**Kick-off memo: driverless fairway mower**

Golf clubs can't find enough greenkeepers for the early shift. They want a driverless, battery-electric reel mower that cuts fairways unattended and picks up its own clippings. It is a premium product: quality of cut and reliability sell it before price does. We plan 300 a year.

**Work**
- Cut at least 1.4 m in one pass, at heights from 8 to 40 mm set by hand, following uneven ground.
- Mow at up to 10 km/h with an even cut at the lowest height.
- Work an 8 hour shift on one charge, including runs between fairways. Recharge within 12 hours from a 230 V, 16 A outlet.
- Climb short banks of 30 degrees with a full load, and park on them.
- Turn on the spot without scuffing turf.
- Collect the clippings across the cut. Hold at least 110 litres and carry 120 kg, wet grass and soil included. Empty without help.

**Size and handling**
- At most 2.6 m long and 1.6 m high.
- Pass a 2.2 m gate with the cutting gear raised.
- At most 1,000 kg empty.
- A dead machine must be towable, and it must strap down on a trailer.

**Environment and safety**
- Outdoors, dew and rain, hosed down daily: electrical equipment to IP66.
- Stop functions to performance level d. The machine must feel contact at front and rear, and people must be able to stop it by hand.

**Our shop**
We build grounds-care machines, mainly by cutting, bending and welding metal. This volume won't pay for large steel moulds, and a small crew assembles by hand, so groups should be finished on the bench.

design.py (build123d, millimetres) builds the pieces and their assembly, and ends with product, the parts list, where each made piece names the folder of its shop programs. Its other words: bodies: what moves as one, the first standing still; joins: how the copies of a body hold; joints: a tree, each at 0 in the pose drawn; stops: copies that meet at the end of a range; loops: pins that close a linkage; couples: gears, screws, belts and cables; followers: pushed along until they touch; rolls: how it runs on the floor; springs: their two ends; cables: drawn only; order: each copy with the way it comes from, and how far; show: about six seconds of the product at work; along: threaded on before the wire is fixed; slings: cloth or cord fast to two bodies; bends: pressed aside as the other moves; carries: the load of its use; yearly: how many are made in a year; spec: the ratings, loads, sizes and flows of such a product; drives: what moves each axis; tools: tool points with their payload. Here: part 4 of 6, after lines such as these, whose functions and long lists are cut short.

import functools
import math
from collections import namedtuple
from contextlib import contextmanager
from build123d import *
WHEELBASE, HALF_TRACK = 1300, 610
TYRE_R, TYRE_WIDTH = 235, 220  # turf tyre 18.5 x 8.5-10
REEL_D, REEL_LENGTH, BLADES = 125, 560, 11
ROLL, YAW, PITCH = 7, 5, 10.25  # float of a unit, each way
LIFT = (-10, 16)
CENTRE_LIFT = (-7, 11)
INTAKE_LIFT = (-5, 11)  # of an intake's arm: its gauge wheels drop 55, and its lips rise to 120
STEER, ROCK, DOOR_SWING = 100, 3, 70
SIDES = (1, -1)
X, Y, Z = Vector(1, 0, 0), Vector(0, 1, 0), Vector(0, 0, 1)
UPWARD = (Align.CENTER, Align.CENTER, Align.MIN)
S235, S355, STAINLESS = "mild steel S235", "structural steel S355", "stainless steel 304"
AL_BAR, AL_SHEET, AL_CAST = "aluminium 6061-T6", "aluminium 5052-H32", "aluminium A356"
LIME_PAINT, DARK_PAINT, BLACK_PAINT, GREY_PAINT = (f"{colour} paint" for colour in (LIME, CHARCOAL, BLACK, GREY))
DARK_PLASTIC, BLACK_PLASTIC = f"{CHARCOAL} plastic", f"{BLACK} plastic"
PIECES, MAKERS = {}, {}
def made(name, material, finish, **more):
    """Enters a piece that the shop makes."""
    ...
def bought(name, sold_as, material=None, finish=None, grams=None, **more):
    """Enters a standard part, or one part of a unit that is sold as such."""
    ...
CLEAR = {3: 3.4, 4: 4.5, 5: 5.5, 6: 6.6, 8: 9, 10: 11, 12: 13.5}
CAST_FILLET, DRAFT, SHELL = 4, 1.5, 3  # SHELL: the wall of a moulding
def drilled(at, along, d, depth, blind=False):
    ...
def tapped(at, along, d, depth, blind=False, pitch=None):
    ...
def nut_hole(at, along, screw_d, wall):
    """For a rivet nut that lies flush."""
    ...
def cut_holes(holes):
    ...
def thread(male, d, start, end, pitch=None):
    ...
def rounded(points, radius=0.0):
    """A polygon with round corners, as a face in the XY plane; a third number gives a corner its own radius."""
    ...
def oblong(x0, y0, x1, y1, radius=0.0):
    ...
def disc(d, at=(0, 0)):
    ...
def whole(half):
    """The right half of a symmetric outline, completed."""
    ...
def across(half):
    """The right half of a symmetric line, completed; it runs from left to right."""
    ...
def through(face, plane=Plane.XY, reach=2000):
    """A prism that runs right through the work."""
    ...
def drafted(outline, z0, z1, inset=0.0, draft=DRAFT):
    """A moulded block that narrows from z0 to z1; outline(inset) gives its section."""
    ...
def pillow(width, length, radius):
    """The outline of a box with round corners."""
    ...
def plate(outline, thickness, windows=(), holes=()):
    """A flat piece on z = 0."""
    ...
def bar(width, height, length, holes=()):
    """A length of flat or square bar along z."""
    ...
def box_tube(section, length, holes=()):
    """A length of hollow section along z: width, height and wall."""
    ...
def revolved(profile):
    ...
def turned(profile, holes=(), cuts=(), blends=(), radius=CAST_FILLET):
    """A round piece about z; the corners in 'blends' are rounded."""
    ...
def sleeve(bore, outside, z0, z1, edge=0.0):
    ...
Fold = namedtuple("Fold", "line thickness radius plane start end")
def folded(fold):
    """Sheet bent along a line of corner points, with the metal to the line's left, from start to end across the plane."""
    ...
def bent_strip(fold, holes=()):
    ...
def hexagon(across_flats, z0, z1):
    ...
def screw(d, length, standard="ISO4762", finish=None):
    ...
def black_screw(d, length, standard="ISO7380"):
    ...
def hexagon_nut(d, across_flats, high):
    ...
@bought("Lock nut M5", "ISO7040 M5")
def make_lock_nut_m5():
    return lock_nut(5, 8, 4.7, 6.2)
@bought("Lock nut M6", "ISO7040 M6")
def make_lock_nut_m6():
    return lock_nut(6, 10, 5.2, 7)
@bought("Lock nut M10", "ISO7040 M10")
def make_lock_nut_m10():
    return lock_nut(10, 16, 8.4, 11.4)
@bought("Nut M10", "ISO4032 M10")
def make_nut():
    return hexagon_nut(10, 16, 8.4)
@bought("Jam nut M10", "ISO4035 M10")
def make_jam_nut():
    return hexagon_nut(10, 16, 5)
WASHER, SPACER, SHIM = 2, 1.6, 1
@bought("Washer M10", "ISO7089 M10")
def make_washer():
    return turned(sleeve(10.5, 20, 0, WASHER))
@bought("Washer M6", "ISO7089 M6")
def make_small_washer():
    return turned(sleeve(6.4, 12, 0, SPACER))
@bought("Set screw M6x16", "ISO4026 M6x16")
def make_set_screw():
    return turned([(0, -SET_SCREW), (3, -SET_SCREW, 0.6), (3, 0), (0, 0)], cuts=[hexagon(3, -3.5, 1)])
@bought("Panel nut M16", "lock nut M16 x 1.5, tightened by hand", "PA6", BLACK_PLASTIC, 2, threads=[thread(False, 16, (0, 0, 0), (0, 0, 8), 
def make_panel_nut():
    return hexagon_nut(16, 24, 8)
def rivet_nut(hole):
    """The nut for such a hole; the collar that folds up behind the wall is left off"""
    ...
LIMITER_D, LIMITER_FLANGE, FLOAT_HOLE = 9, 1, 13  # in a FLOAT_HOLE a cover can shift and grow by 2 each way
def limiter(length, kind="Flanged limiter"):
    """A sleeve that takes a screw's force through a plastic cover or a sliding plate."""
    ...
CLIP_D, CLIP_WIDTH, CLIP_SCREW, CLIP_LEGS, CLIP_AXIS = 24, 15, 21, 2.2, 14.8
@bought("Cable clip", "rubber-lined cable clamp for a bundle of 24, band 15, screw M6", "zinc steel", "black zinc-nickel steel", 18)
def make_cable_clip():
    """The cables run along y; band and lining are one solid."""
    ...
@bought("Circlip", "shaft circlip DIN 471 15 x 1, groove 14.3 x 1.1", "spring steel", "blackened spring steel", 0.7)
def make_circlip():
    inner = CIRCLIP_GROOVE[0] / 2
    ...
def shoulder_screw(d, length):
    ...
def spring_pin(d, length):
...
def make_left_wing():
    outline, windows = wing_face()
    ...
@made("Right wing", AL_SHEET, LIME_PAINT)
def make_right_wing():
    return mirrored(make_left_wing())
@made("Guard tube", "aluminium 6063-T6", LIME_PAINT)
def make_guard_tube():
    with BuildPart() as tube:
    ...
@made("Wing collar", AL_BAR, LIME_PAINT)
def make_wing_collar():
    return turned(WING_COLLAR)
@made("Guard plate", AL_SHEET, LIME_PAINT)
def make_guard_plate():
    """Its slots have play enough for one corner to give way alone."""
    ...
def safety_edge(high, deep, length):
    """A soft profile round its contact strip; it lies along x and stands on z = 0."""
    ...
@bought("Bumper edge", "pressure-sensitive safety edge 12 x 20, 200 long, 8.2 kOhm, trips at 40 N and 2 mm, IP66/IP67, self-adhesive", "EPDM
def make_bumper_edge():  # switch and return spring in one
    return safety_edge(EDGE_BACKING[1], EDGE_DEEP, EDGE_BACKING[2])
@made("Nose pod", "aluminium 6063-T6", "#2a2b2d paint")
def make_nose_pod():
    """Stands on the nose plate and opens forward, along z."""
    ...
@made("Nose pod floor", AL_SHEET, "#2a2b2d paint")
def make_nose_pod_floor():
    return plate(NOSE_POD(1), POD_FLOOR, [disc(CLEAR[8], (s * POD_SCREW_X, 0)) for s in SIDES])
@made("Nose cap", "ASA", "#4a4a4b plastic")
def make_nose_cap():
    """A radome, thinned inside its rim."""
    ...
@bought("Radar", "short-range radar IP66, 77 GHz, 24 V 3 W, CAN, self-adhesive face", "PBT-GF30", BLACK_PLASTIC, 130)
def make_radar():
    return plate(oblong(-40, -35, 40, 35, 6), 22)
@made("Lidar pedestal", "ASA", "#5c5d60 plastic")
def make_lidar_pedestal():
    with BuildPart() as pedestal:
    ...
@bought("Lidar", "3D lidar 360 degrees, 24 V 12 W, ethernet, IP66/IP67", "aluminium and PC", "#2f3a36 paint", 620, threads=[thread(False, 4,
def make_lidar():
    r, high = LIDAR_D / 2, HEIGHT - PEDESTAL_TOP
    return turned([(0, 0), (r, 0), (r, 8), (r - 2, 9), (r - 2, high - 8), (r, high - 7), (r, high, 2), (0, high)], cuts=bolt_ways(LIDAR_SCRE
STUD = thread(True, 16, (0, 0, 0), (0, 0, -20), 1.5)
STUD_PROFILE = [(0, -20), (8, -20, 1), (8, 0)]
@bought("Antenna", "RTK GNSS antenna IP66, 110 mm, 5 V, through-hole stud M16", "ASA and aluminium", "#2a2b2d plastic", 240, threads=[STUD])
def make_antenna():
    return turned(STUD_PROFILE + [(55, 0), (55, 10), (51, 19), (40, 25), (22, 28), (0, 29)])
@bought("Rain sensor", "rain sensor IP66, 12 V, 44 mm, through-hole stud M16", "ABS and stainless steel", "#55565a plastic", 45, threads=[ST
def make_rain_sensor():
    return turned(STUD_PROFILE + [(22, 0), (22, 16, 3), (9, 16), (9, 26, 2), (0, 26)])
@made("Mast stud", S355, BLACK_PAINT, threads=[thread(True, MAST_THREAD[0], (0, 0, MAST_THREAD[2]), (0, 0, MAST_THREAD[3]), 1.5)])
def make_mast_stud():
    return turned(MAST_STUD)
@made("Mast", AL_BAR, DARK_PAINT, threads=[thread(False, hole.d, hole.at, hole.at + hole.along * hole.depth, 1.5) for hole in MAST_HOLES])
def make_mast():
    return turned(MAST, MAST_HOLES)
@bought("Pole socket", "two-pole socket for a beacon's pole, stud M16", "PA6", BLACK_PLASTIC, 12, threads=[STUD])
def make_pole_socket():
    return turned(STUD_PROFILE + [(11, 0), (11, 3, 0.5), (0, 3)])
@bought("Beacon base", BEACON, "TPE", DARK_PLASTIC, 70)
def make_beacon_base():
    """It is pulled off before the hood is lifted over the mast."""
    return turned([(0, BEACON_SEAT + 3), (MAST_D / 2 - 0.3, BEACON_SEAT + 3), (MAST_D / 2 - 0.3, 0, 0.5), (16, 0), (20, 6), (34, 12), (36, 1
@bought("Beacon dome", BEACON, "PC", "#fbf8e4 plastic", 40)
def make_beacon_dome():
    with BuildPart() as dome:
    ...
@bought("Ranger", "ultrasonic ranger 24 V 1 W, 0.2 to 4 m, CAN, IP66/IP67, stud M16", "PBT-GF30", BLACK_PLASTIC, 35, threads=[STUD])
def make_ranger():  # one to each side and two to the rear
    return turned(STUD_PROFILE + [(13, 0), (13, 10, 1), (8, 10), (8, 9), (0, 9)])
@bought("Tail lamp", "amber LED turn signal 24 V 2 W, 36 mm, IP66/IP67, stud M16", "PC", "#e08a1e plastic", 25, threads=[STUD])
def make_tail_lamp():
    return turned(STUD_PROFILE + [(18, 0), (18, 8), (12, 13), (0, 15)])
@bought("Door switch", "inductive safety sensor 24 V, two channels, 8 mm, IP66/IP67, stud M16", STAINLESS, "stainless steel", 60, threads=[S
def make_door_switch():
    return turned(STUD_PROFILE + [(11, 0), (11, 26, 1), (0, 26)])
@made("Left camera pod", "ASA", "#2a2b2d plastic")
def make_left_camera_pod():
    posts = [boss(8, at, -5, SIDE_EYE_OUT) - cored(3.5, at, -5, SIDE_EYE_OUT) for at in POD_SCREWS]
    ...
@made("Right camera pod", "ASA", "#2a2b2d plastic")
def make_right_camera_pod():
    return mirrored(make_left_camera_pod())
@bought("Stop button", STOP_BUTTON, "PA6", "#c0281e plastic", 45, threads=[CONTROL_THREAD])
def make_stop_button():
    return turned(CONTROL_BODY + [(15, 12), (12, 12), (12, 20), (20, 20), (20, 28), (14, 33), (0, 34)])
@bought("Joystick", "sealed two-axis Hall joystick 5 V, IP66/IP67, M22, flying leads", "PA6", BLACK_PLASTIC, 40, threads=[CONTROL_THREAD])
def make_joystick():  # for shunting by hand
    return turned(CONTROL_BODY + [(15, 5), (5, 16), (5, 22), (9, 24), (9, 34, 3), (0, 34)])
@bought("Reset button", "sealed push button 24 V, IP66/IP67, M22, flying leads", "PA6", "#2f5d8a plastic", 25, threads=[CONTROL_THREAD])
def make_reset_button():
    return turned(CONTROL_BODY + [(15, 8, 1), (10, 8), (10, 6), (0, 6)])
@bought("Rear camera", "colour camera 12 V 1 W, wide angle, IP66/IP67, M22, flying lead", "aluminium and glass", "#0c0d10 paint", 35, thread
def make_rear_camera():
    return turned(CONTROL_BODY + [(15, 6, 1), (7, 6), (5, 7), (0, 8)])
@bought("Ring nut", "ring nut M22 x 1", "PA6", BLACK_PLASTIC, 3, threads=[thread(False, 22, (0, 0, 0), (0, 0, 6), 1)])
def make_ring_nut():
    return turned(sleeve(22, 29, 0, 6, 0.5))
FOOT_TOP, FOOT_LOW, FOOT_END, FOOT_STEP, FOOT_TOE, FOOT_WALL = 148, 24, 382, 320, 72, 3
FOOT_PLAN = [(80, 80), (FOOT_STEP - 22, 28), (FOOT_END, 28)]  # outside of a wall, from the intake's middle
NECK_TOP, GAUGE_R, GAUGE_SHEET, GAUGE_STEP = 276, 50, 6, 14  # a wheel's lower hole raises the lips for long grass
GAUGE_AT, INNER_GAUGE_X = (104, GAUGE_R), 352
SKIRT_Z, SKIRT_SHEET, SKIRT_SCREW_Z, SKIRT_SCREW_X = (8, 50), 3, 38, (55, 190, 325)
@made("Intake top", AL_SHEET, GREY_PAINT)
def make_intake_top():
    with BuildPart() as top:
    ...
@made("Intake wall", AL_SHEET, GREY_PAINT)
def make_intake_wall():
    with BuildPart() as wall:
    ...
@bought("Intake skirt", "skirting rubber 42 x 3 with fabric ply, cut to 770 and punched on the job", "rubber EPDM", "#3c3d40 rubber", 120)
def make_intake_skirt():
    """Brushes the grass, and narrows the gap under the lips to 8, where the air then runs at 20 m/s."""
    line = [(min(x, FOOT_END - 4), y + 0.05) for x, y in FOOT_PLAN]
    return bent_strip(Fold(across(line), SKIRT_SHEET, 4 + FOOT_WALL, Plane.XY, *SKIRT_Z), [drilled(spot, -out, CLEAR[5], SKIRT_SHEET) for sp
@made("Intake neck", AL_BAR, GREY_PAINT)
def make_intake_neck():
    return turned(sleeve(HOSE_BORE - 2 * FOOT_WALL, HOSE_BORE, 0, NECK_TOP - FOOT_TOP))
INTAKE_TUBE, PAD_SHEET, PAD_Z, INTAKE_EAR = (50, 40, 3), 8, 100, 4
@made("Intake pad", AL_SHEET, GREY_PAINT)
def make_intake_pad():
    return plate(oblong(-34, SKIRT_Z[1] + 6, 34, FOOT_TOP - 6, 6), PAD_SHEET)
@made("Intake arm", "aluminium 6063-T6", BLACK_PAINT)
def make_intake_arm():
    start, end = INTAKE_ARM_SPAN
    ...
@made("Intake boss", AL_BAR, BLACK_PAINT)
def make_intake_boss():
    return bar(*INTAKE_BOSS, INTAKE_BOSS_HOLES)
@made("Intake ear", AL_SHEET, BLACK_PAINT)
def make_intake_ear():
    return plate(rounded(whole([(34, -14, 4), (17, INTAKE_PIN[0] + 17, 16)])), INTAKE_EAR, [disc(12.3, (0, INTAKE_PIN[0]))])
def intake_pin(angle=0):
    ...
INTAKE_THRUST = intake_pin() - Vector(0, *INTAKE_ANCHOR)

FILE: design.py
INTAKE_STROKE = [(intake_pin(angle) - Vector(0, *INTAKE_ANCHOR)).length - INTAKE_THRUST.length for angle in INTAKE_LIFT[::-1]]
# Intake and hose pull 1100 N at the actuator.
INTAKE_ACTUATOR = "in-line electric linear actuator 24 V 2 A, 2000 N, holds 4000 N, 7 mm/s, stroke 30, self-locking, pull only (the rod floats inward), built-in CAN controller, IP66"

@bought("Intake actuator case", INTAKE_ACTUATOR, "aluminium and steel", BLACK_PAINT, 900)
def make_intake_actuator_case():
    return actuator_case(INTAKE_THRUST.length, 24, 2 * LUG_IN - 1, 30, 16, 40)


@bought("Intake actuator rod", INTAKE_ACTUATOR, STAINLESS, "chrome", 280)
def make_intake_actuator_rod():
    return actuator_rod(INTAKE_THRUST.length, 24, INTAKE_TUBE[1] - 1, 16, -INTAKE_STROKE[0])


def gauge_holes():
    return [disc(10.2, (GAUGE_AT[0] + shift, GAUGE_AT[1] - drop)) for shift, drop in ((0, 0), (GAUGE_STEP, GAUGE_STEP))]


@made("Gauge plate", AL_SHEET, "#a9a69c paint")
def make_gauge_plate():
    return plate(rounded([(-28, FOOT_LOW), (132, FOOT_LOW), (147, 60), (147, 86), (-28, FOOT_TOE)], 4), GAUGE_SHEET, gauge_holes())


@made("Gauge lug", AL_SHEET, GREY_PAINT)
def make_gauge_lug():  # carries the wheel at the intake's inner end
    wall, above = FOOT_PLAN[2][1], SKIRT_Z[1] + 3
    return plate(rounded([(wall, above, 0), (wall + 22, above), (wall + 50, FOOT_LOW), (132, FOOT_LOW), (132, 70), (wall, 96, 0)], 6), GAUGE_SHEET, gauge_holes())


@bought("Gauge wheel", "anti-scalp wheel 100 x 24, plain bore 12", "PA6", "#55565a plastic", 150)
def make_gauge_wheel():
    return turned([(6.1, 0), (14, 0), (16, 3), (38, 3), (40, 0), (GAUGE_R, 0, 5), (GAUGE_R, 24, 5), (40, 24), (38, 21), (16, 21), (14, 24), (6.1, 24)])


HOSE_ENDS, HOSE_CUFF, HOSE_PITCH = (236, 888), 38, 12


@bought("Hose", "polyurethane suction hose 140 bore, wire spiral, 650 long, folds to 230", "TPU", "#161617 rubber", 800)
def make_hose():
    r, low, top = HOSE_BORE / 2, HOSE_ENDS[0] + HOSE_CUFF, HOSE_ENDS[1] - HOSE_CUFF
    return turned([(r, top), (r, low), (r + 2, low)] + [p for z in range(low, top, HOSE_PITCH) for p in ((r + 2, z + 2), (r + 5, z + 6), (r + 2, z + 10))] + [(r + 2, top)])


@bought("Hose cuff", "bond-on cuff for suction hose of 140", "TPU", "#161617 rubber", 45)
def make_hose_cuff():
    """It is stretched onto the intake's neck or the blower's inlet, and clamped there."""
    return turned(sleeve(HOSE_BORE - 0.6, HOSE_BORE + 4, -HOSE_CUFF / 2, HOSE_CUFF / 2))


@bought("Hose clamp", "worm-drive hose clamp 130 to 150 x 12", STAINLESS, "black zinc-nickel steel", 40)
def make_hose_clamp():
    r = HOSE_BORE / 2 + 2
    with BuildPart() as clamp:
        add(revolved(sleeve(2 * r, 2 * r + 1.6, -6, 6)))
        with Locations((0, -r - 5, 0)):
            Cylinder(4.8, 26, rotation=(0, 90, 0))
    return clamp.part


BLOWER = "brushless motor 48 V 750 W 19 A, 1.6 N m, 4500 rpm, with material-handling fan, inlet 140, left or right discharge, motor IP66"
SCROLL_R, SCROLL_HIGH, OUTLET = 108, 112, (-100, -4)  # the outlet lies between these, inward of the inlet's axis
HOPPER_FRONT = POST_Y[1] + HALF_TUBE


@bought("Left blower case", BLOWER, "aluminium", "aluminium", 5200)
def make_left_blower_case():
    """With its motor's stator; stands on z = 0."""
    reach = HOPPER_FRONT - INTAKE_Y
    with BuildPart() as case:
        for inset, mode in ((0, Mode.ADD), (3, Mode.SUBTRACT)):
            with BuildSketch(Plane.XY.offset(inset)):
                Circle(SCROLL_R - inset)
                add(oblong(OUTLET[0] + inset, 0, OUTLET[1] - inset, reach + inset))
            extrude(amount=SCROLL_HIGH - 2 * inset, mode=mode)
        with BuildSketch():
            with Locations(*BLOWER_SCREWS):
                Circle(11)
            Circle(SCROLL_R - 1, mode=Mode.SUBTRACT)
        extrude(amount=4)
        add([revolved(sleeve(0, HOSE_BORE, -76, 0, 1)), revolved(sleeve(0, 110, SCROLL_HIGH, SCROLL_HIGH + 78, 4))])
        add([revolved(sleeve(0, HOSE_BORE - 6, -77, 4)), revolved(sleeve(0, 20.1, 100, SCROLL_HIGH + 70))] + bolt_ways(BLOWER_SCREWS, CLEAR[6], 0, 4), mode=Mode.SUBTRACT)
    return case.part


@bought("Right blower case", BLOWER, "aluminium", "aluminium", 5200)
def make_right_blower_case():
    return mirrored(make_left_blower_case())


@bought("Impeller", BLOWER, "steel", "steel", 1700)
def make_impeller():
    with BuildPart() as impeller:
        add(revolved([(0, 70), (16, 70, 6), (16, 102), (92, 102), (92, 105), (14, 105), (14, SCROLL_HIGH - 3.1), (10, SCROLL_HIGH - 3.1), (10, SCROLL_HIGH + 69.9), (0, SCROLL_HIGH + 69.9)]))
        with BuildSketch(Plane.XY.offset(14)):
            with PolarLocations(62, 6):
                Rectangle(58, 3)
        extrude(amount=89)
    return impeller.part


# The hopper holds 130 litres. Its floor slopes at 45 degrees to the door, and the air leaves through a screen in its roof
HOPPER_TOP, HOPPER_BACK, HOPPER_LIP, HOPPER_THROAT, HOPPER_APRON = 1128, 1470, 996, 1030, 915
HOPPER_IN = HOPPER_X - HOPPER_SHEET
HOPPER_ROOF = Fold([(HOPPER_FRONT, HOPPER_APRON), (HOPPER_FRONT, HOPPER_TOP), (HOPPER_BACK, HOPPER_TOP), (HOPPER_BACK, HOPPER_LIP)][::-1], HOPPER_SHEET, 4, Plane.YZ, -HOPPER_IN, HOPPER_IN)
FLOOR_RUN = Vector(0, 1, -1) * (HOPPER_BACK - HOPPER_FRONT - HOPPER_SHEET - 2)
HOPPER_SILL = HOPPER_THROAT + FLOOR_RUN.Z
FLOOR = Plane((0, HOPPER_FRONT + HOPPER_SHEET, HOPPER_THROAT + 3), x_dir=X, z_dir=X.cross(FLOOR_RUN))
SHELF_TOP = BELT_TOP + SHELF_SHEET
LEVEL_SENSOR_Z, CEILING = 1070, HOPPER_TOP - HOPPER_SHEET
VENT, VENT_X, VENT_Y, SCREEN_SHEET = (220, 260), (-240, 0, 240), 1290, 1  # 0.17 m2
SCREEN_SCREWS = [(sx * x, VENT_Y + sy * (VENT[1] / 2 + 13)) for x in (120, 362) for sx in SIDES for sy in SIDES]
HOPPER_ROOF_HOLES = [nut_hole((x, y, CEILING), Z, 5, HOPPER_SHEET) for x, y in SCREEN_SCREWS]
TROUGH_X, TROUGH_HALF, TROUGH_HIGH = INTAKE_X + sum(OUTLET) / 2, 64, 105
TROUGH = Fold(across([(TROUGH_HALF, SHELF_TOP), (TROUGH_HALF, SHELF_TOP + TROUGH_HIGH)]), HOPPER_SHEET, HOPPER_SHEET, Plane.XZ, -110, 0)


@made("Hopper roof", AL_SHEET, "aluminium")
def make_hopper_roof():
    front = Plane.XZ.offset(-HOPPER_FRONT)
    inlets = [rounded([(s * (INTAKE_X + x), z) for x, z in ((OUTLET[0] + 3, SHELF_TOP + 3), (OUTLET[1] - 3, SHELF_TOP + 3), (OUTLET[1] - 3, SHELF_TOP + SCROLL_HIGH - 3), (OUTLET[0] + 3, SHELF_TOP + SCROLL_HIGH - 3))], 3) for s in SIDES]
    bores = [disc(CLEAR[6], (s * ROOF_POST_X, z)) for s in SIDES for z in HOPPER_FRONT_SCREW_Z] + [disc(STUD_HOLE, (0, LEVEL_SENSOR_Z))]
    with BuildPart() as roof:
        add(folded(HOPPER_ROOF))
        add([through(window, front, 5) for window in inlets + bores], mode=Mode.SUBTRACT)
        add([through(pillow(*VENT, 12)(0), Plane((x, VENT_Y, HOPPER_TOP), x_dir=X, z_dir=Z), 5) for x in VENT_X], mode=Mode.SUBTRACT)
        cut_holes(HOPPER_ROOF_HOLES)
    return roof.part


@bought("Hopper screen", "woven wire cloth, mesh 1 mm, cut to 750 x 310 and hemmed", STAINLESS, "stainless steel", 450)
def make_hopper_screen():
    return plate(oblong(-375, VENT_Y - 155, 375, VENT_Y + 155, 6), SCREEN_SHEET, [disc(CLEAR[5], at) for at in SCREEN_SCREWS])


@made("Inlet trough", AL_SHEET, "aluminium")
def make_inlet_trough():
    """Leads a blower's stream through the floor."""
    return bent_strip(TROUGH)


@bought("Hopper shim", "shim pack 6.6 x 20, 1 to 5, drawn at 3", STAINLESS, "stainless steel", 6.6)
def make_hopper_shim():
    return turned(sleeve(CLEAR[6], 20, 0, HOPPER_GAP))


@made("Hopper floor", AL_SHEET, "aluminium")
def make_hopper_floor():
    deep = (FLOOR.origin.Z - SHELF_TOP) * math.sqrt(2) + HOPPER_SHEET
    notches = [oblong(s * TROUGH_X - TROUGH_HALF - 0.3, -1, s * TROUGH_X + TROUGH_HALF + 0.3, deep) for s in SIDES]
    return plate(oblong(-HOPPER_IN, 0, HOPPER_IN, FLOOR_RUN.length), HOPPER_SHEET, notches)


FLOOR_BEAM_AT = 430  # down the floor


@made("Floor beam", "aluminium 6063-T6", "aluminium")
def make_floor_beam():
    return box_tube(FRAME_TUBE, 2 * HOPPER_IN - 1)


@made("Hopper side", AL_SHEET, "aluminium")
def make_hopper_side():
    outline = rounded([(HOPPER_FRONT, HOPPER_THROAT - 8), (HOPPER_BACK, HOPPER_SILL - 8), (HOPPER_BACK, HOPPER_TOP), (HOPPER_FRONT, HOPPER_TOP)], 3)
    return plate(outline, HOPPER_SHEET, [disc(CLEAR[6], (REAR_POST[1], z)) for z in HOPPER_SIDE_SCREW_Z])


@bought("Level sensor", "ultrasonic level switch IP66, 24 V, stud M16", "PBT-GF30", BLACK_PLASTIC, 35, threads=[STUD])
def make_level_sensor():
    return turned(STUD_PROFILE + [(13, 0), (13, 14, 1), (0, 14)])


DOOR_IN, DOOR_TOP, DOOR_PIN = BOW_END + 1, 1008, (1452, 835)
DOOR_OUT, DOOR_FACE = DOOR_IN + HOPPER_SHEET, HOPPER_BACK + 1 + HOPPER_SHEET
DOOR = Fold(across([(DOOR_IN, HOPPER_BACK + 1), (DOOR_IN, HOPPER_BACK - 36)]), HOPPER_SHEET, 4, Plane.XY, HOPPER_SILL - 6, DOOR_PIVOT[1] + 13)
DOOR_HOLES = [drilled((s * DOOR_OUT, *DOOR_PIVOT), -s * X, 8.2, HOPPER_SHEET) for s in SIDES] + [drilled((DOOR_OUT, *DOOR_PIN), -X, 10.2, HOPPER_SHEET)]


@made("Door", AL_SHEET, DARK_PAINT)
def make_door():
    with BuildPart() as door:
        add(folded(DOOR))
        with Locations((0, HOPPER_BACK - 3.5, DOOR_TOP)):
            Box(2 * DOOR_IN + 20, 20, 60, align=(Align.CENTER, Align.MIN, Align.MIN), mode=Mode.SUBTRACT)
        cut_holes(DOOR_HOLES)
    return door.part


DOOR_TUBE, DOOR_TUBE_Z, DOOR_PAD = (60, 100, 4), 660, (16, 30, 390)
DOOR_PAD_LOW = DOOR_TUBE_Z - DOOR_TUBE[1] / 2
DOOR_PAD_HOLES = [tapped((DOOR_PAD[0] / 2, 0, DOOR_PIN[1] - DOOR_PAD_LOW), -X, 10, DOOR_PAD[0])]


@made("Door tube", "aluminium 6063-T6", DARK_PAINT)
def make_door_tube():
    """Carries the actuator's hold across to the door's far side."""
    return box_tube(DOOR_TUBE, 2 * DOOR_OUT)


@made("Door pad", AL_BAR, DARK_PAINT)
def make_door_pad():
    """Stiffens each of the door's flanges, from the tube up toward the hinge."""
    return bar(*DOOR_PAD, DOOR_PAD_HOLES)


@bought("Door target", "self-adhesive zinc-plated steel disc 25 x 1", S235, "zinc steel", 3.9)
def make_door_target():  # the door switch has its full range only on steel
    return turned(sleeve(0, 25, 0, 1))


@bought("Tail edge", "pressure-sensitive safety edge 30 x 60, 860 long, 8.2 kOhm, IP66/IP67, self-adhesive", "EPDM foam", "black rubber", 520)
def make_tail_edge():
    """The rear bumper."""
    return safety_edge(30, 60, 860)


# A full hopper pulls 1900 N at most at the shut actuator. Its controller limits the closing force to 150 N at the door's edge.
DOOR_ACTUATOR = "in-line electric linear actuator 24 V 3 A, 1000 N, holds 2500 N, 16 mm/s, stroke 200, self-locking, built-in CAN controller with current limit, IP66"
DOOR_EYE = 25
DOOR_ACTUATOR_X = DOOR_OUT + DOOR_EYE / 2
DOOR_LENGTH = (Vector(DOOR_PIN) - Vector(DOOR_ANCHOR)).length
DOOR_STROKE = (Vector(DOOR_PIVOT) + turned_about(Vector(DOOR_PIN) - Vector(DOOR_PIVOT), DOOR_SWING) - Vector(DOOR_ANCHOR)).length - DOOR_LENGTH


@bought("Door actuator case", DOOR_ACTUATOR, "aluminium and steel", BLACK_PAINT, 1000)
def make_door_actuator_case():
    return actuator_case(DOOR_LENGTH, 24, DOOR_EYE - 1, 26, 16, 36)


@bought("Door actuator rod", DOOR_ACTUATOR, STAINLESS, "chrome", 350)
def make_door_actuator_rod():
    return actuator_rod(DOOR_LENGTH, 24, DOOR_EYE - 1, 16, 0)


# ================================================================ battery and electronics
TRAY_X, TRAY_Y, TRAY_TOP, TRAY_SHEET, TRAY_FLANGE = 370, (55, 735), 850, 3, 34
TRAY_FLOOR, DECK_SHEET = RAIL_TOP + TRAY_SHEET, 5
MODULE, MODULE_X, MODULE_Y, MODULE_EAR = (310, 280, 240), 182, (245, 545), (166, 100)
LID_SCREW_X, LID_SCREW_Y, END_SCREW_X, END_SCREW_IN = TRAY_X + 24, (110, 300, 490, 680), (-300, -110, 110, 300), 15
LID_SCREWS = [(s * LID_SCREW_X, y) for s in SIDES for y in LID_SCREW_Y] + [(x, y) for x in END_SCREW_X for y in (TRAY_Y[0] + END_SCREW_IN, TRAY_Y[1] - END_SCREW_IN)]
DECK = Plane.XY.offset(TRAY_TOP + SPACER + DECK_SHEET)  # the lid's upper face
BACK_WALL = Plane((0, TRAY_Y[1], 0), x_dir=-X, z_dir=Y)
BATTERY_TRAY = Fold(across([(TRAY_X, RAIL_TOP), (TRAY_X, TRAY_TOP - TRAY_SHEET), (TRAY_X + TRAY_FLANGE, TRAY_TOP - TRAY_SHEET)]), TRAY_SHEET, TRAY_SHEET, Plane.XZ, -TRAY_Y[1], -TRAY_Y[0])
MODULE_SCREWS = [(sx * MODULE_EAR[0], sy * MODULE_EAR[1]) for sx in SIDES for sy in SIDES]
BATTERY_TRAY_HOLES = ([nut_hole((s * MODULE_X + x, centre + y, TRAY_FLOOR), -Z, 6, TRAY_SHEET) for s in SIDES for centre in MODULE_Y for x, y in MODULE_SCREWS]
                      + [nut_hole((s * LID_SCREW_X, y, TRAY_TOP), -Z, 6, TRAY_SHEET) for s in SIDES for y in LID_SCREW_Y])


@made("Battery tray", S235, BLACK_PAINT)
def make_battery_tray():
    with BuildPart() as tray:
        add(folded(BATTERY_TRAY))
        add([through(disc(CLEAR[8], (s * RAIL_X, y))) for s in SIDES for y in TRAY_SCREW_Y], mode=Mode.SUBTRACT)
        cut_holes(BATTERY_TRAY_HOLES)
    return tray.part


Housing = namedtuple("Housing", "length width high places ledges panel", defaults=((-1,), DECK))  # of a unit with a flange at each end
HOUSING_EAR, SOCKET_LEDGE, SOCKET_TOP, LEDGE_SHARE = 9, 24, 24, 0.92
TRACTION, COMPUTER = Housing(210, 150, 58, [(s * 250, 620) for s in SIDES]), Housing(200, 130, 54, [(0, 608)], SIDES)
DRIVER, STEERER = Housing(110, 80, 40, [(x, 465) for x in (-300, -150, 0, 150, 300)]), Housing(110, 80, 40, [(305, 295)])
CONVERTER, SAFETY = Housing(170, 100, 48, [(-279, 295)], SIDES), Housing(170, 80, 44, [(123, 295)], SIDES)
FUSE, BRANCH = Housing(80, 40, 34, [(200, 740)], SIDES, BACK_WALL), Housing(100, 40, 34, [(200, 625)], SIDES, BACK_WALL)
CONTACTOR, BUS = Housing(66, 60, 70, [(65, 625), (-50, 625)], SIDES, BACK_WALL), Housing(200, 50, 40, [(-225, 625)], SIDES, BACK_WALL)
MANAGER = Housing(150, 90, 36, [(-195, 750)], SIDES, BACK_WALL)
CHARGER = Housing(2 * (CHARGER_SCREW_X - HOUSING_EAR), 150, 95, [(0, sum(PAN_Y) / 2)], panel=Plane.XY.offset(PAN_LOW + PAN_SHEET))
HOOD_PLUG = Housing(2 * (HOOD_PLUG_SCREW - HOUSING_EAR), 28, 60, [(0, BELT_TUBE_Y[1])], panel=Plane.XY.offset(BELT_TOP))
DECK_UNITS = {"Traction controller": TRACTION, "Motor driver": DRIVER, "Steering driver": STEERER, "Computer": COMPUTER, "Converter": CONVERTER, "Safety controller": SAFETY}
WALL_UNITS = {"Fuse holder": FUSE, "Branch fuses": BRANCH, "Contactor": CONTACTOR, "Bus block": BUS, "Battery manager": MANAGER}


def ears(housing):
    return [(x + s * (housing.length / 2 + HOUSING_EAR), y) for x, y in housing.places for s in SIDES]


TRAY_END = Fold([(0, TRAY_FLOOR), (0, TRAY_TOP), (-TRAY_FLANGE, TRAY_TOP)], TRAY_SHEET, TRAY_SHEET, Plane.YZ, TRAY_SHEET - TRAY_X, TRAY_X - TRAY_SHEET)
TRAY_END_HOLES = [nut_hole((x, -END_SCREW_IN, TRAY_TOP), -Z, 6, TRAY_SHEET) for x in END_SCREW_X]
TRAY_BACK_HOLES = TRAY_END_HOLES + [nut_hole((-x, 0, z), -Y, 5, TRAY_SHEET) for housing in WALL_UNITS.values() for x, z in ears(housing)]
GLAND_HOLE, GLAND_X, LEAD_Z, BREATHER_AT = 25.2, (-72, 0, 72), TRAY_FLOOR + MODULE[2] + 20, (0, 740)


def tray_end(holes, windows=()):
    """Its outer face lies on y = 0, and its flange points inward."""
    with BuildPart() as end:
        add(folded(TRAY_END))
        add(through(rounded(whole([(TRAY_END.end, TRAY_FLOOR, TRAY_SHEET + 0.5), (TRAY_END.end, TRAY_TOP + 1, 0)])), Plane.XZ), mode=Mode.INTERSECT)
        for window in windows:
            add(through(window, Plane.XZ), mode=Mode.SUBTRACT)
        cut_holes(holes)
    return end.part


@made("Tray end", S235, BLACK_PAINT)
def make_tray_end():
    return tray_end(TRAY_END_HOLES)


@made("Tray back", S235, BLACK_PAINT)
def make_tray_back():
    """Carries the fuses and the contactors. The box is seam-welded, and its screws go in with thread sealant."""
    return tray_end(TRAY_BACK_HOLES, [disc(GLAND_HOLE, (x, LEAD_Z)) for x in GLAND_X] + [disc(STUD_HOLE, BREATHER_AT)])


GLAND_HIGH = 30


@bought("Gland", "sealing gland M25 x 1.5, IP66/IP68, with an insert to suit its cables", "PA6", BLACK_PLASTIC, 19, threads=[thread(True, 25, (0, 0, 0), (0, 0, -10), 1.5)])
def make_gland():
    with BuildPart() as gland:
        add([revolved([(0, -10), (12.5, -10, 1), (12.5, 0), (14, 0), (14, GLAND_HIGH, 4), (0, GLAND_HIGH)]), hexagon(30, 0, 7), hexagon(30, 12, 22)])
        cut_holes([drilled((0, 0, GLAND_HIGH), -Z, 17, GLAND_HIGH + 10)])
    return gland.part


@bought("Gland nut", "lock nut M25 x 1.5", "PA6", BLACK_PLASTIC, 2.8, threads=[thread(False, 25, (0, 0, 0), (0, 0, 6), 1.5)])
def make_gland_nut():
    return hexagon_nut(25, 32, 6)


@bought("Breather", "pressure vent with membrane and burst disc, IP66/IP68, stud M16", "PA6", BLACK_PLASTIC, 8, threads=[STUD])
def make_breather():
    return turned(STUD_PROFILE + [(12, 0), (12, 8, 2), (0, 8)])


SPONGE = 2.4  # squeezed to the washers beside it


@bought("Lid seal", "self-adhesive sponge strip 10 x 2.4, closed cell, by the metre", "EPDM foam", "black rubber", 14)
def make_lid_seal():
    def outline(inset):
        return oblong(inset - TRAY_X - 15, TRAY_Y[0] + 24 + inset, TRAY_X + 15 - inset, TRAY_Y[1] - 24 - inset, 14 - inset)
    return plate(outline(0), SPONGE, [outline(10)])


TERMINALS = [(s * 110, 0) for s in SIDES]


@bought("Battery module", "LiFePO4 module 12.8 V 510 Ah, with cell protection and thermistors", "cells in a steel case", "#2f5d8a paint", 52000)
def make_battery_module():
    with BuildPart() as module:
        Box(*MODULE, align=UPWARD)
        fillet(module.edges().filter_by(Axis.Z), 8)
        with BuildSketch():
            Rectangle(2 * MODULE_EAR[0] + 20, 2 * MODULE_EAR[1] + 30)
            with Locations(*MODULE_SCREWS):
                Circle(CLEAR[6] / 2, mode=Mode.SUBTRACT)
        extrude(amount=4)
        with Locations(*[(x, y, MODULE[2]) for x, y in TERMINALS]):
            Cylinder(12, 14, align=UPWARD)
    return module.part


@bought("Terminal boot", "insulating terminal boot for a lug of 70 mm2", "rubber EPDM", "#d2601a rubber", 18)
def make_terminal_boot():
    """Covers lug and bolt, 17 under the lid; the cable leaves along x."""
    return turned([(11.8, 0), (20, 0), (20, 32, 3), (0, 32), (0, 30), (18, 30, 2), (18, 6), (11.8, 6)], [drilled((20, 0, LEAD_Z - TRAY_FLOOR - MODULE[2]), -X, 17, 6)])


BOARD, BOARD_AT, BOARD_LIFT, BOARD_SHEET = (120, 80), (-78, 310), 10, 1.6
BOARD_SCREWS = [(sx * (BOARD[0] / 2 - 4), sy * (BOARD[1] / 2 - 4)) for sx in SIDES for sy in SIDES]
PLUG_BAY = 40  # in front of the board, under the glands
COVER_SIZE, COVER_HIGH, COVER_AT = (BOARD[0] + 16, BOARD[1] + 16 + PLUG_BAY), 40, (BOARD_AT[0], BOARD_AT[1] - PLUG_BAY / 2)
COVER_SCREWS, COVER_GLANDS = [(sx * (COVER_SIZE[0] / 2 + 14), sy * 42) for sx in SIDES for sy in SIDES], [(x, -42) for x in (-43, 0, 43)]
ELECTRONICS_DECK_HOLES = ([tapped((*ear, DECK_SHEET), -Z, 5, DECK_SHEET) for housing in DECK_UNITS.values() for ear in ears(housing)]
                          + [tapped((centre[0] + x, centre[1] + y, DECK_SHEET), -Z, d, DECK_SHEET) for d, centre, screws in ((5, COVER_AT, COVER_SCREWS), (3, BOARD_AT, BOARD_SCREWS)) for x, y in screws])


@made("Electronics deck", AL_SHEET, "aluminium")
def make_electronics_deck():
    """Lid of the battery, and heat sink of the drivers."""
    return plate(oblong(-TRAY_X - TRAY_FLANGE, TRAY_Y[0], TRAY_X + TRAY_FLANGE, TRAY_Y[1], 8), DECK_SHEET, [disc(CLEAR[6], at) for at in LID_SCREWS], ELECTRONICS_DECK_HOLES)


def flanged_box(housing, fins=0):
    """A case on a flange, with its fins, and its keyed sockets on a ledge along one or both sides."""
    length, width, high = housing[:3]
    with BuildPart() as case:
        add(plate(pillow(length + 4 * HOUSING_EAR, min(width, 40), 5)(0), 4, [disc(CLEAR[5], ear) for ear in ears(housing._replace(places=[(0, 0)]))]))
        with BuildSketch():
            RectangleRounded(length, width, 6)
        extrude(amount=high)
        if fins:
            with Locations((0, 0, high)):
                with GridLocations(length / (fins + 1), 0, fins, 1):
                    Box(length / (fins + 1) - 4, width, 20, mode=Mode.SUBTRACT)
        with Locations(*[(0, side * (width + SOCKET_LEDGE - 6) / 2, 6) for side in housing.ledges]):
            Box(LEDGE_SHARE * length, SOCKET_LEDGE + 6, SOCKET_TOP - 6, align=UPWARD)
    return case.part


@bought("Traction controller", "dual brushless servo controller 48 V, 2 x 150 A peak, encoder inputs, brake outputs with a 24 V supply of their own, CAN, stop input, safe torque off, IP66", "aluminium", BLACK_PAINT, 2600)
def make_traction_controller():
    return flanged_box(TRACTION, 11)


@bought("Motor driver", "brushless motor driver 48 V, 30 A, 60 A peak, CAN, stop input that brakes the motor, safe torque off, shorts the windings when dead, IP66", "aluminium", BLACK_PAINT, 520)
def make_motor_driver():
    return flanged_box(DRIVER, 6)


@bought("Steering driver", "dual brushless motor driver 48 V, 2 x 10 A, 20 A peak, encoder inputs, CAN, safe torque off, IP66", "aluminium", BLACK_PAINT, 520)
def make_steering_driver():
    return flanged_box(STEERER, 6)


@bought("Safety controller", "two-channel safety controller 24 V, PL d, prompt and delayed outputs 6 A, contactor feedback, tilt sensor, radio stop, manual reset, IP66/IP67", "aluminium", "#d8b41e paint", 750)
def make_safety_controller():
    return flanged_box(SAFETY)


@bought("Computer", "navigation computer 24 V 60 W with RTK receiver, inertial sensor, modem and 12 V sensor supply, IP66", "aluminium", "aluminium", 1900)
def make_computer():
    return flanged_box(COMPUTER, 12)


@bought("Battery manager", "battery management unit, 16 cells, CAN, precharge, fused auxiliary output 20 A, 48 V, IP66", "aluminium", "aluminium", 480)
def make_battery_manager():
    return flanged_box(MANAGER)


@bought("Converter", "DC converter 48 V to 24 V, 36 A, fused outputs, six of them switched by a two-channel enable input, IP66/IP67", "aluminium", "aluminium", 1400)
def make_converter():
    return flanged_box(CONVERTER, 9)


@bought("Contactor", "sealed DC contactor IP66, 500 A with mirror contact, coil 24 V 0.15 A with suppressor", "PA6 and copper", BLACK_PLASTIC, 430)
def make_contactor():
    return flanged_box(CONTACTOR)


@bought("Fuse holder", "covered holder with fuse 300 A 80 V", "PA6 and copper", BLACK_PLASTIC, 190)
def make_fuse_holder():
    return flanged_box(FUSE)


@bought("Branch fuses", "covered two-pole tap block 400 A with fuses 63 A and 20 A, 80 V", "PA6 and copper", BLACK_PLASTIC, 280)
def make_branch_fuses():
    return flanged_box(BRANCH)


@bought("Hood plug", "keyed multi-pole connector with coaxial and ethernet inserts, lever lock, plug and socket on a foot, IP66", "aluminium", "aluminium", 320)
def make_hood_plug():
    """All leads of the hood part here."""
    return flanged_box(HOOD_PLUG)


@bought("Bus block", "covered two-pole distribution block 500 A with branch fuses 2 x 100 A, 5 x 40 A and 25 A", "PA6 and copper", BLACK_PLASTIC, 900)
def make_bus_block():
    return flanged_box(BUS)


@bought("Charger", "on-board charger 230 V to 58 V, 3 kW, CAN, IP66/IP67", "aluminium", "aluminium", 6500)
def make_charger():
    return flanged_box(CHARGER, 16)


@made("Controller board", "FR4", "green")
def make_controller_board():
    return plate(oblong(-BOARD[0] / 2, -BOARD[1] / 2, BOARD[0] / 2, BOARD[1] / 2), BOARD_SHEET, [disc(3.2, at) for at in BOARD_SCREWS])


BOARD_COVER_OUTLINE = pillow(*COVER_SIZE, 8)


def board_cover_body():
    return drafted(BOARD_COVER_OUTLINE, 0, COVER_HIGH) + drafted(pillow(COVER_SIZE[0] + 46, COVER_SIZE[1] + 12, 8), 0, 4)


@made("Board cover", "PC-ABS V0", "#55565a plastic")
def make_board_cover():
    """Shut all round: it stands on a seal, and the leads pass glands in its roof."""
    with BuildPart() as cover:
        add(board_cover_body())
        add(drafted(BOARD_COVER_OUTLINE, 0, COVER_HIGH - SHELL, SHELL), mode=Mode.SUBTRACT)
        cut_holes([drilled((*at, 4), -Z, CLEAR[5], 4) for at in COVER_SCREWS] + [drilled((*at, COVER_HIGH), -Z, GLAND_HOLE, SHELL) for at in COVER_GLANDS])
    return cover.part


@bought("Cover seal", "self-adhesive sponge strip 8 x 2.4, closed cell, by the metre", "EPDM foam", "black rubber", 2)
def make_cover_seal():
    return plate(BOARD_COVER_OUTLINE(-5), SPONGE, [BOARD_COVER_OUTLINE(SHELL)])


@bought("Standoff", "brass board pillar M3, 10 high, with stud and tapped hole", "brass", "brass", 2.23,
        threads=[thread(True, 3, (0, 0, -0.75), (0, 0, -6)), thread(False, 3, (0, 0, BOARD_LIFT), (0, 0, 4))])
def make_standoff():
    with BuildPart() as standoff:
        add(revolved([(0, -6), (1.5, -6, 0.3), (1.5, -0.75), (1.175, -0.75), (1.175, 0), (3.245, 0, 0.44), (3.245, BOARD_LIFT, 0.44), (1.5, BOARD_LIFT), (1.5, 4), (0, 4)]))
        add(hexagon(5.5, -6, BOARD_LIFT), mode=Mode.INTERSECT)
    return standoff.part


PORT_THREAD = thread(True, 40, (0, 0, 0), (0, 0, -16), 1.5)
PORT_PROFILE = [(0, -44), (17, -44, 2), (17, -16), (20, -16), (20, 0), (29, 0)]


@bought("Charge port", "appliance inlet 230 V 16 A with earth, cap and two contacts that a plug opens, IP66/IP67, M40", "PA6", "#2f5d8a plastic", 110, threads=[PORT_THREAD])
def make_charge_port():
    return turned(PORT_PROFILE + [(29, 5), (26, 5), (26, 26, 3), (0, 26)])


@bought("Disconnect", "battery disconnect switch 48 V 400 A, lockable, IP66, M40", "PA6 and copper", "#c0281e plastic", 340, threads=[PORT_THREAD])
def make_disconnect():
    with BuildPart() as switch:
        add(revolved(PORT_PROFILE + [(29, 12, 2), (0, 12)]))
        Box(52, 12, 30, align=UPWARD)
    return switch.part


@bought("Port nut", "lock nut M40 x 1.5", "PA6", BLACK_PLASTIC, 9, threads=[thread(False, 40, (0, 0, 0), (0, 0, 7), 1.5)])
def make_port_nut():
    return hexagon_nut(40, 50, 7)


# ================================================================ assembly
PLACES, BODIES, ORDER = {}, {"chassis": []}, []
JOINS, JOINTS, STOPS, LOOPS, COUPLES, FOLLOWERS, SPRINGS, BENDS, SLINGS, DRIVES, WHEELS, CABLES = ([] for _ in range(12))
BENCH = [(Location(), "chassis", ORDER)]  # frame, body and list of steps that the work stands in
HANDS = {1: "left", -1: "right"}
UNITS = {"left": 1, "right": -1, "centre": 0}
RAISED = {f"{name} lift": round(lift_stroke((LIFT if s else CENTRE_LIFT)[1]) - 0.05, 1) for name, s in UNITS.items()}
RAISED.update({f"{hand} intake lift": round(INTAKE_STROKE[0] + 0.05, 1) for hand in HANDS.values()})


def raised(name, levelled=False):
    """A unit is set and tried in the air."""
    return {f"{name} lift": RAISED[f"{name} lift"], **({f"{name} roll": UNITS[name] * ROLL} if levelled else {})}


def at(origin=(0, 0, 0), z=Z, x=None):
    return Plane(origin, x_dir=x, z_dir=z).location


def point(p):
    return [round(v, 4) for v in (BENCH[-1][0] * Location(Vector(p))).position]


def way(v):
    return [round(b - a, 4) for a, b in zip(point((0, 0, 0)), point(v))]


@contextmanager
def within(place=Location(), body=None):
    frame, outer_body, steps = BENCH[-1]
    BENCH.append((frame * place, body or outer_body, steps))
    yield
    BENCH.pop()


@contextmanager
def aside(group, source, travel, **more):
    """Builds a group on the bench, and then fits it."""
    frame, body, steps = BENCH[-1]
    BENCH.append((frame, body, []))
    yield
    steps.append({"group": group, "steps": BENCH.pop()[2]})
    fit([f"@{group}"], source, travel, **more)


def lay(name, place=Location(), body=None):
    """Enters a copy, and gives its name."""
    PLACES.setdefault(name, []).append(BENCH[-1][0] * place)
    copy = f"{name}-{len(PLACES[name])}"
    BODIES.setdefault(body or BENCH[-1][1], []).append(copy)
    return copy


def fit(copies, source=None, travel=0, **more):
    steps = BENCH[-1][2]
    steps.append({"put": list(copies), **({"from": way(source), "travel": travel} if source and steps else {}), **more})
    return copies


def put(name, place=Location(), source=None, travel=60, body=None, **joins):
    """Fits one copy, and joins it to others: weld=[...], press=[...]."""
    copy = fit([lay(name, place, body)], source, travel)[0]
    JOINS.extend([copy, other, kind] for kind, others in joins.items() for other in others)
    return copy

def drive_in(name, seats, out=Z, body=None, spare=6):
    """Screws whose heads bear at these points; in metal they go in with threadlocker."""
    length = MAKERS[name]().bounding_box().min.Z
    return fit([lay(name, at(seat, out), body) for seat in seats], out, spare - round(length))


def reach_in(name, seats, out, *moves):
    """Screws or nuts that are brought round a corner to their places."""
    fit([lay(name, at(seat, out)) for seat in seats], path=[way(move) for move in (out * 28, *moves)])


def pivot(d, length, seat, out, body=None):
    """A shoulder screw that seats at this point."""
    drive_in(shoulder_screw(d, length), [seat], out, body, length + 6)


def bolt_through(length, middle, out, body=None):
    """A shoulder screw of 12 through a fork, with its washer and nut."""
    seat = Vector(middle) - out * length / 2
    pivot(12, length, seat, out, body)
    put("Washer M10", at(seat, -out), -out, 20, body)
    put("Lock nut M10", at(seat - out * WASHER, -out), -out, 20, body)


def mount(name, seat, out, wall, nut="Panel nut M16"):
    """A unit whose stud goes through a wall."""
    put(name, at(seat, out), out, 60)
    put(nut, at(Vector(seat) - out * wall, -out), -out, 50)


def joint(name, kind, on, moves, origin, axis, **more):
    JOINTS.append({"name": name, "type": kind, "on": on, "moves": moves, "at": point(origin), "axis": way(axis), **more})
    return name


def stops(name, ends, *between):
    STOPS.extend({"joint": name, "at": end, "between": list(between)} for end in ends)


def bushes(name, housing, faces):
    return [put(name, at(origin, out), out, 30, press=[housing]) for origin, out in faces]


def set_nuts(host, holes):
    """Rivet nuts in a piece that is in place."""
    name, number = host.rsplit("-", 1)
    with within(BENCH[-1][0].inverse() * PLACES[name][int(number) - 1]):
        for hole in holes:
            put(rivet_nut(hole), at(hole.at, -hole.along), -hole.along, 24, crimp=[host])


def cable_clip(place):
    with within(place):
        put("Cable clip", Location(), Z, 20)
        drive_in(screw(6, 12), [(CLIP_SCREW, 0, CLIP_LEGS)])


def copies(name):
    return [place * MAKERS[name]() for place in PLACES[name]]


def weld_stays(name, bearers):
    """A stay on each side, or a single one in the middle."""
    (_, out), (_, foot, face) = stay_seat(name), STAYS[name]
    lean = face - out * face.dot(out)
    for s, bearer in zip(SIDES, bearers):
        put(name, at(flipped(foot, s), flipped(out, s), flipped(lean, s) if lean.length > 0.01 else None), flipped(face, s), 20, weld=[bearer])


def screw_to_stays(cover, copy, sides=SIDES):
    for name in (name for name, post in STAYS.items() if post.cover == cover):
        out, grip = stay_seat(name)[1], round((APRON_WALL if cover == "apron" else FORMED_WALL) + INSERT_SHEET * (name == "Roof stay") + (0.1 if name in LOCATING else 0.3), 1)
        tip = Vector(STAYS[name].foot) + out * stay_sizes(name)[0]
        for s in sides if abs(tip.X) > 1 else (1,):
            with within(at(flipped(tip, s), flipped(out, s))):
                put(limiter(grip, "Flanged limiter" if name in LOCATING else "Wide limiter"), Location(), Z, 12, press=[copy] * (name in LOCATING))
                drive_in(black_screw(6, 20 if grip > 5 else 16), [(0, 0, grip + LIMITER_FLANGE)])


def build_chassis():
    """MIG-welded in a jig."""
    rear = put("Cross tube", at((-RAIL_GAP / 2, CROSS_TUBE_Y[1], RAIL_Z), X, Y))
    rails = [put("Rail", at((s * RAIL_X, RAIL_START, RAIL_Z), Y, -X), s * X, weld=[rear]) for s in SIDES]
    middle = put("Cross tube", at((-RAIL_GAP / 2, CROSS_TUBE_Y[0], RAIL_Z), X, Y), Z, 120, weld=rails)
    put("Left centre lug", at((FORK_GAP / 2, 0, 0), X, Y), -Y, 120, weld=[middle])
    put("Right centre lug", at((-FORK_GAP / 2 - NUT_PLATE, 0, 0), X, Y), -Y, 120, weld=[middle])
    hanger = put("Front hanger", at((0, -HANGER_Y, 0), -Y, X), -Z, 120, weld=rails)
    put("Rear hanger", at((0, HANGER_Y + MOUNT_PLATE, 0), -Y, X), -Z, 120, weld=rails)
    axle_stops = [put("Axle stop", at((s * AXLE_STOP_X, AXLE_STOP[2] / 2, RAIL_LOW - AXLE_STOP[1] / 2), -Y, X), -Z, 20, weld=[rail]) for s, rail in zip(SIDES, rails)]
    front = put("Front plate", at((0, RAIL_START, 0), -Y, X), -Y, weld=rails)
    bridge = put("Nose bridge", at((0, RAIL_START - NUT_PLATE, RAIL_Z), -Y, X), -Y, weld=[front])
    put("Nose plate", at((0, NOSE_PLATE_Y + HEAVY, 0), -Y, X), -Y, weld=[bridge])
    beam = put("Steering beam", at((-BEAM_END, WHEELBASE, RAIL_TOP + BEAM_TUBE[1] / 2), X, Y), Z, weld=rails)
    heads = [put("Head plate", at((s * HALF_TRACK, WHEELBASE, RAIL_TOP - HEAD_PLATE), Z, s * X), -Z, weld=[beam]) for s in SIDES]
    outriggers = [put("Outrigger", at((s * OUTRIGGER_START, OUTRIGGER_Y, OUTRIGGER_Z), s * X, Y), s * X, weld=[rail]) for s, rail in zip(SIDES, rails)]
    caps = [put("Outrigger cap", at((s * OUTRIGGER_END, OUTRIGGER_Y, OUTRIGGER_Z), s * X, Y), s * X, weld=[tube]) for s, tube in zip(SIDES, outriggers)]
    for s, rail, tube in zip(SIDES, rails, outriggers):
        put("Ranger tab", at((s * SIDE_RANGER[0] - TAB_SHEET * (s > 0), OUTRIGGER_Y, 0), X, Y), -Z, 20, weld=[tube])
        bracket = put("Intake bracket", at((s * OUTRIGGER_START, BRACKET_Y, RAIL_Z), s * X, Y), s * X, weld=[rail])
        for x in (LUG_IN, -LUG_IN - LUG_SHEET):
            put("Intake lug", at((s * INTAKE_ARM_X + x, 0, 0), X, Y), -Z, weld=[bracket])
        for y in LASHING_Y:
            put("Lashing lug", at((s * RAIL_X - HEAVY / 2, y, RAIL_LOW), X, Y), -Z, 20, weld=[rail])
    put("Port panel", Location(), -X, weld=rails[1:])
    for name, bearers in (("Apron nose stay", [bridge]), ("Apron front stay", [front] * 2), ("Apron rear stay", rails),
                          ("Fender front stay", caps), ("Fender side stay", heads), ("Fender rear stay", heads)):
        weld_stays(name, bearers)
    put("Earth stud", Pos(*EARTH_AT, RAIL_TOP), Z, 20, weld=rails[1:])
    for host, holes in (*((rail, RAIL_HOLES) for rail in rails), (rear, CROSS_TUBE_HOLES), (beam, STEERING_BEAM_HOLES)):
        set_nuts(host, holes)
    return axle_stops, hanger


def build_hub(housing, body, clocking=Location()):
    """Bearings, seal, shaft and nut of a wheel drive or a steering head."""
    seats = [at((0, 0, CUP_SEATS[0])), at((0, 0, CUP_SEATS[1]), -Z)]
    put("Taper bearing cup", seats[0], Z, 50, press=[housing])
    put("Taper bearing cup", seats[1], -Z, 130, press=[housing])
    outer = put("Taper bearing cone", seats[0], Z, 50, body)
    put("Hub seal", at((0, 0, HUB_NOSE), -Z), Z, 20, press=[housing])
    with within(clocking, body):
        shaft = put("Hub shaft", Location(), Z, 130, press=[outer])
        put("Taper bearing cone", seats[1], -Z, 130)
        put("Hub nut", Location(), -Z, 130)
    return shaft


def build_wheel(name, carrier):
    """In the frame of its axle; the drive goes into its plate from outside."""
    wheel, rotor = f"{name} wheel", f"{name} rotor"
    with aside(f"{name} drive", Z, 150):
        build_hub(put("Hub bell"), wheel)
        _, planets, sun = fit([lay("Reducer case"), lay("Reducer carrier", body=wheel), lay("Reducer sun", body=rotor)], -Z, 90)
        _, stator, armature = fit([lay("Wheel motor case"), lay("Wheel motor stator"), lay("Wheel motor rotor", body=rotor)], -Z, 60)
        drive_in(screw(8, 80), [(x, y, MOTOR_FLANGE) for x, y in DRIVE_SCREWS], -Z)
        _, lining = fit([lay("Brake body"), lay("Brake disc", body=rotor)], -Z, 60)
        _, ring = fit([lay("Encoder cover"), lay("Encoder ring", body=rotor)], -Z, 20)
        JOINS.append([ring, armature, "press"])  # bought hubs and bearing rings are drawn at their nominal bore, without the interference of k5
        drive_in(screw(6, 60), [(x, y, BRAKE_END - 4) for x, y in BRAKE_SCREWS], -Z)
    drive_in(screw(10, 35), [(x, y, MOUNT_BACK) for x, y in MOUNT_SCREWS], -Z, spare=120)
    with within(body=wheel):
        with aside(wheel, Z, 220):
            rim = put("Rim")
            put("Tyre valve", at(VALVE_WAY * (WELL_R - VALVE_WALL) + Z * VALVE_Z, -VALVE_WAY), -VALVE_WAY, 14)
            tyre = put("Tyre", Location(), Z, 220, press=[rim])  # levered over the flange, and held on its seats by the air
            put("Hub cap", Location(), Z, 30, snap=[rim])
        drive_in("Flange bolt M12x35", [(x, y, RIM_PAD) for x, y in WHEEL_BOLTS])
    axis = Z * way(Z)[0]
    joint(wheel, "hinge", carrier, wheel, (0, 0, 0), axis)
    joint(rotor, "hinge", carrier, rotor, (0, 0, 0), axis)
    COUPLES.append({"follows": rotor, "drive": wheel, "ratio": REDUCTION, "between": [sun, planets], "unit": True})
    DRIVES.append({"joint": wheel, "by": [stator, armature], "rated": 150, "peak": 450, "speed": 744, "brake": True})
    WHEELS.append([wheel, tyre])


def axle_frame(s, y):
    return at((s * HALF_TRACK, y, TYRE_R), s * X, s * Y)


def build_front_axle(axle_stops, hanger):
    with within(body="front axle"), aside("front axle", -Z, 120):
        beam = put("Axle beam", at((-AXLE_END, 0, AXLE_Z), X, Y))
        boss = put("Axle boss", at((0, AXLE_BOSS_LENGTH / 2, ROCK_Z), -Y, X), Z, weld=[beam])
        for s in SIDES:
            put("Axle plate", axle_frame(s, 0) * Pos(0, 0, MOUNT_BACK), s * X, weld=[beam])
        bushes("Axle bush", boss, [((0, s * AXLE_BOSS_LENGTH / 2, ROCK_Z), s * Y) for s in SIDES])
    pin = put("Axle pin", at((0, 0, ROCK_Z), Y, -Z), Y, 260)
    put(spring_pin(8, 60), Pos(0, CROSS_PIN_Y, ROCK_Z - 32), -Z, 70, press=[hanger, pin])
    joint("rock", "hinge", "chassis", "front axle", (0, 0, ROCK_Z), Y, range=[-ROCK, ROCK], holds_by="load")
    for s, stop in zip(SIDES, axle_stops):
        stops("rock", [-s * ROCK], beam, stop)
        with within(axle_frame(s, 0), "front axle"):
            build_wheel(f"front {HANDS[s]}", "front axle")


def build_steering(s):
    name = f"{HANDS[s]} steering"
    with within(at((s * HALF_TRACK, WHEELBASE, FORK_TOP + WHEEL_FACE), -Z, s * X)):
        build_hub(put("Steering head", Location(), -Z, 70), name, Rot(0, 0, -90))
        gear = fit([lay("Steering gear case"), lay("Steering gear wheel", Rot(0, 0, -90), name)], -Z, 60)
        drive_in(screw(10, 150), [(x, y, GEAR_END) for x, y in HEAD_SCREWS], -Z)
    with within(axle_frame(s, WHEELBASE), name):
        put("Steering fork", Location(), -Y, 30)
        drive_in(screw(12, 30, "ISO4017"), [(x, FORK_TOP - TYRE_R - MOUNT_PLATE, z) for x, z in WHEEL_BOLTS], -Y)
        build_wheel(f"rear {HANDS[s]}", name)
        cable_clip(at((0, FORK_CLIP, MOUNT_BACK), -Z, -X))
    cable_clip(at((s * (HALF_TRACK + HEAD_CLIP), WHEELBASE, RAIL_TOP - HEAD_PLATE), -Z, s * X))
    joint(name, "hinge", "chassis", name, (s * HALF_TRACK, WHEELBASE, FORK_TOP), Z, range=[-STEER, STEER])
    DRIVES.append({"joint": name, "by": gear, "rated": 150, "peak": 300, "speed": 60, "brake": True})


def build_arm(name, nose, swing, screw_side):
    """In the arm's own plane; gives the stop pin in its nose."""
    arm, case, rod = (f"{name} {link}" for link in ("arm", "actuator", "rod"))
    with within(body=arm), aside(arm, -Y, 160):
        near = put("Arm cheek", Pos(0, 0, -HALF_ARM))
        straps = [put(strap, Location(), Z, weld=[near]) for strap in ("Arm top strap", "Arm bottom strap")]
        far = put("Arm cheek", Pos(0, 0, HALF_ARM - CHEEK), Z, weld=straps)
        boss = put("Arm boss", Location(), Z, 100, weld=[near, far])
        out = Plane(nose).z_dir
        block = put("Arm nose", nose, out, weld=[far] if out.Z > 0.5 else [near] if out.Z < -0.5 else [near, far])
        bushes("Pivot bush", boss, [((0, 0, s * BOSS_LENGTH / 2), s * Z) for s in SIDES])
        pin = put(dowel(ROLL_PIN, ROLL_PIN_LENGTH), nose * Pos(*ROLL_STOP, NOSE_LENGTH - ROLL_PIN_SEAT), out, ROLL_PIN_LENGTH, press=[block])
    pivot(20, 100, (0, 0, -screw_side * FORK_GAP / 2), screw_side * Z)
    along = at(ANCHOR, THRUST, Z.cross(THRUST))
    actuator = fit([lay("Lift actuator case", along, case), lay("Lift actuator rod", along, rod)], -Y, 100)
    pivot(12, 100, (*ANCHOR, -screw_side * FORK_GAP / 2), screw_side * Z)
    with within(at((*ROD_PIN, screw_side * (HALF_ARM + 0.25)), screw_side * Z), rod):
        put("Rod pin", Location(), Z, 90)
        put("Rod pin clip", Pos(0, 0, CLIP_GROOVE[0] + 0.025), -X, 16)
    stroke = [round(lift_stroke(swing[0]) + 0.05, 1), RAISED[f"{name} lift"]]
    joint(arm, "hinge", "chassis", arm, (0, 0, 0), Z, range=list(swing))
    joint(case, "hinge", "chassis", case, ANCHOR, Z)
    joint(f"{name} lift", "slide", case, rod, ROD_PIN, THRUST, range=stroke)
    LOOPS.append({"between": [arm, rod], "at": point(ROD_PIN), "axis": way(Z)})
    DRIVES.append({"joint": f"{name} lift", "by": actuator, "rated": 6000, "peak": 7000, "speed": 7, "brake": True})
    return pin


def build_reel(motor_side):
    """Along its shaft. The blades are wound into the spiders' slots and welded."""
    shaft = put("Reel shaft")
    spiders = [put("Spider", Location((0, 0, k * SPIDER_PITCH - SPIDER_SHEET / 2), (0, 0, k * SPIDER_PITCH * REEL_TWIST / REEL_LENGTH)), Z if k >= 0 else -Z, SHAFT_END + 10 - abs(k) * SPIDER_PITCH, weld=[shaft])
               for k in (0, 1, -1, 2, -2)]
    blades = fit([lay("Blade", Rot(90 - 90 * motor_side, 0, 360 * k / BLADES)) for k in range(BLADES)], Z, REEL_LENGTH, lead=REEL_LENGTH * 360 / REEL_TWIST, at=point((0, 0, 0)))
    JOINS.extend([blade, spider, "weld"] for blade in blades for spider in spiders)
    return shaft


def build_roller(name, axle_name, body):
    """Along its axle."""
    roller = put(name, body=body)
    axle = put(axle_name, Location(), Z, REEL_LENGTH + 70)
    for s in SIDES:
        seat = at((0, 0, s * ROLLER_SEAT), s * Z)
        inner, outer = fit([lay("Roller bearing inner ring", seat), lay("Roller bearing outer ring", seat, body)], s * Z, 100)
        JOINS.extend([[inner, axle, "press"], [outer, roller, "press"]])
        put("Circlip", at((0, 0, s * (AXLE_GROOVE[0] + 0.02)), s * Z), s * Z, 90, snap=[axle])
        put("Roller seal", at((0, 0, s * (ROLLER_END - ROLLER_SEAL)), s * Z), s * Z, 90, body, press=[roller])
    joint(body, "hinge", BENCH[-1][1], body, (0, 0, 0), Z)
    WHEELS.append([body, roller])


def build_unit_frame():
    deck = put("Unit deck", Pos(0, 0, DECK_LOW))
    tube = put("Cross bar", at((-PLATE_IN, CROSS_BAR_Y, DECK_LOW - CROSS_BAR[1] / 2), X, Y), -Z, weld=[deck])
    for s in SIDES:
        put("Side plate", at((PLATE_IN if s > 0 else -PLATE_OUT, 0, 0), X, Y), s * X, weld=[deck, tube])
        put("Tie lug", at((s * TIE_LUG_X, TIE_LUG_Y, DECK_TOP + TIE_LUG[1] / 2), -Y, X), Z, weld=[deck])
        put("Adjuster block", at((s * ADJUSTER_X, ADJUSTER_BLOCK_END, ADJUSTER_Z), -Y, X), Z, weld=[deck])
    for y in BRACKET_BOLT_Y:
        put("Nut M10", at((0, y, DECK_LOW), -Z), -Z, 20, weld=[deck])
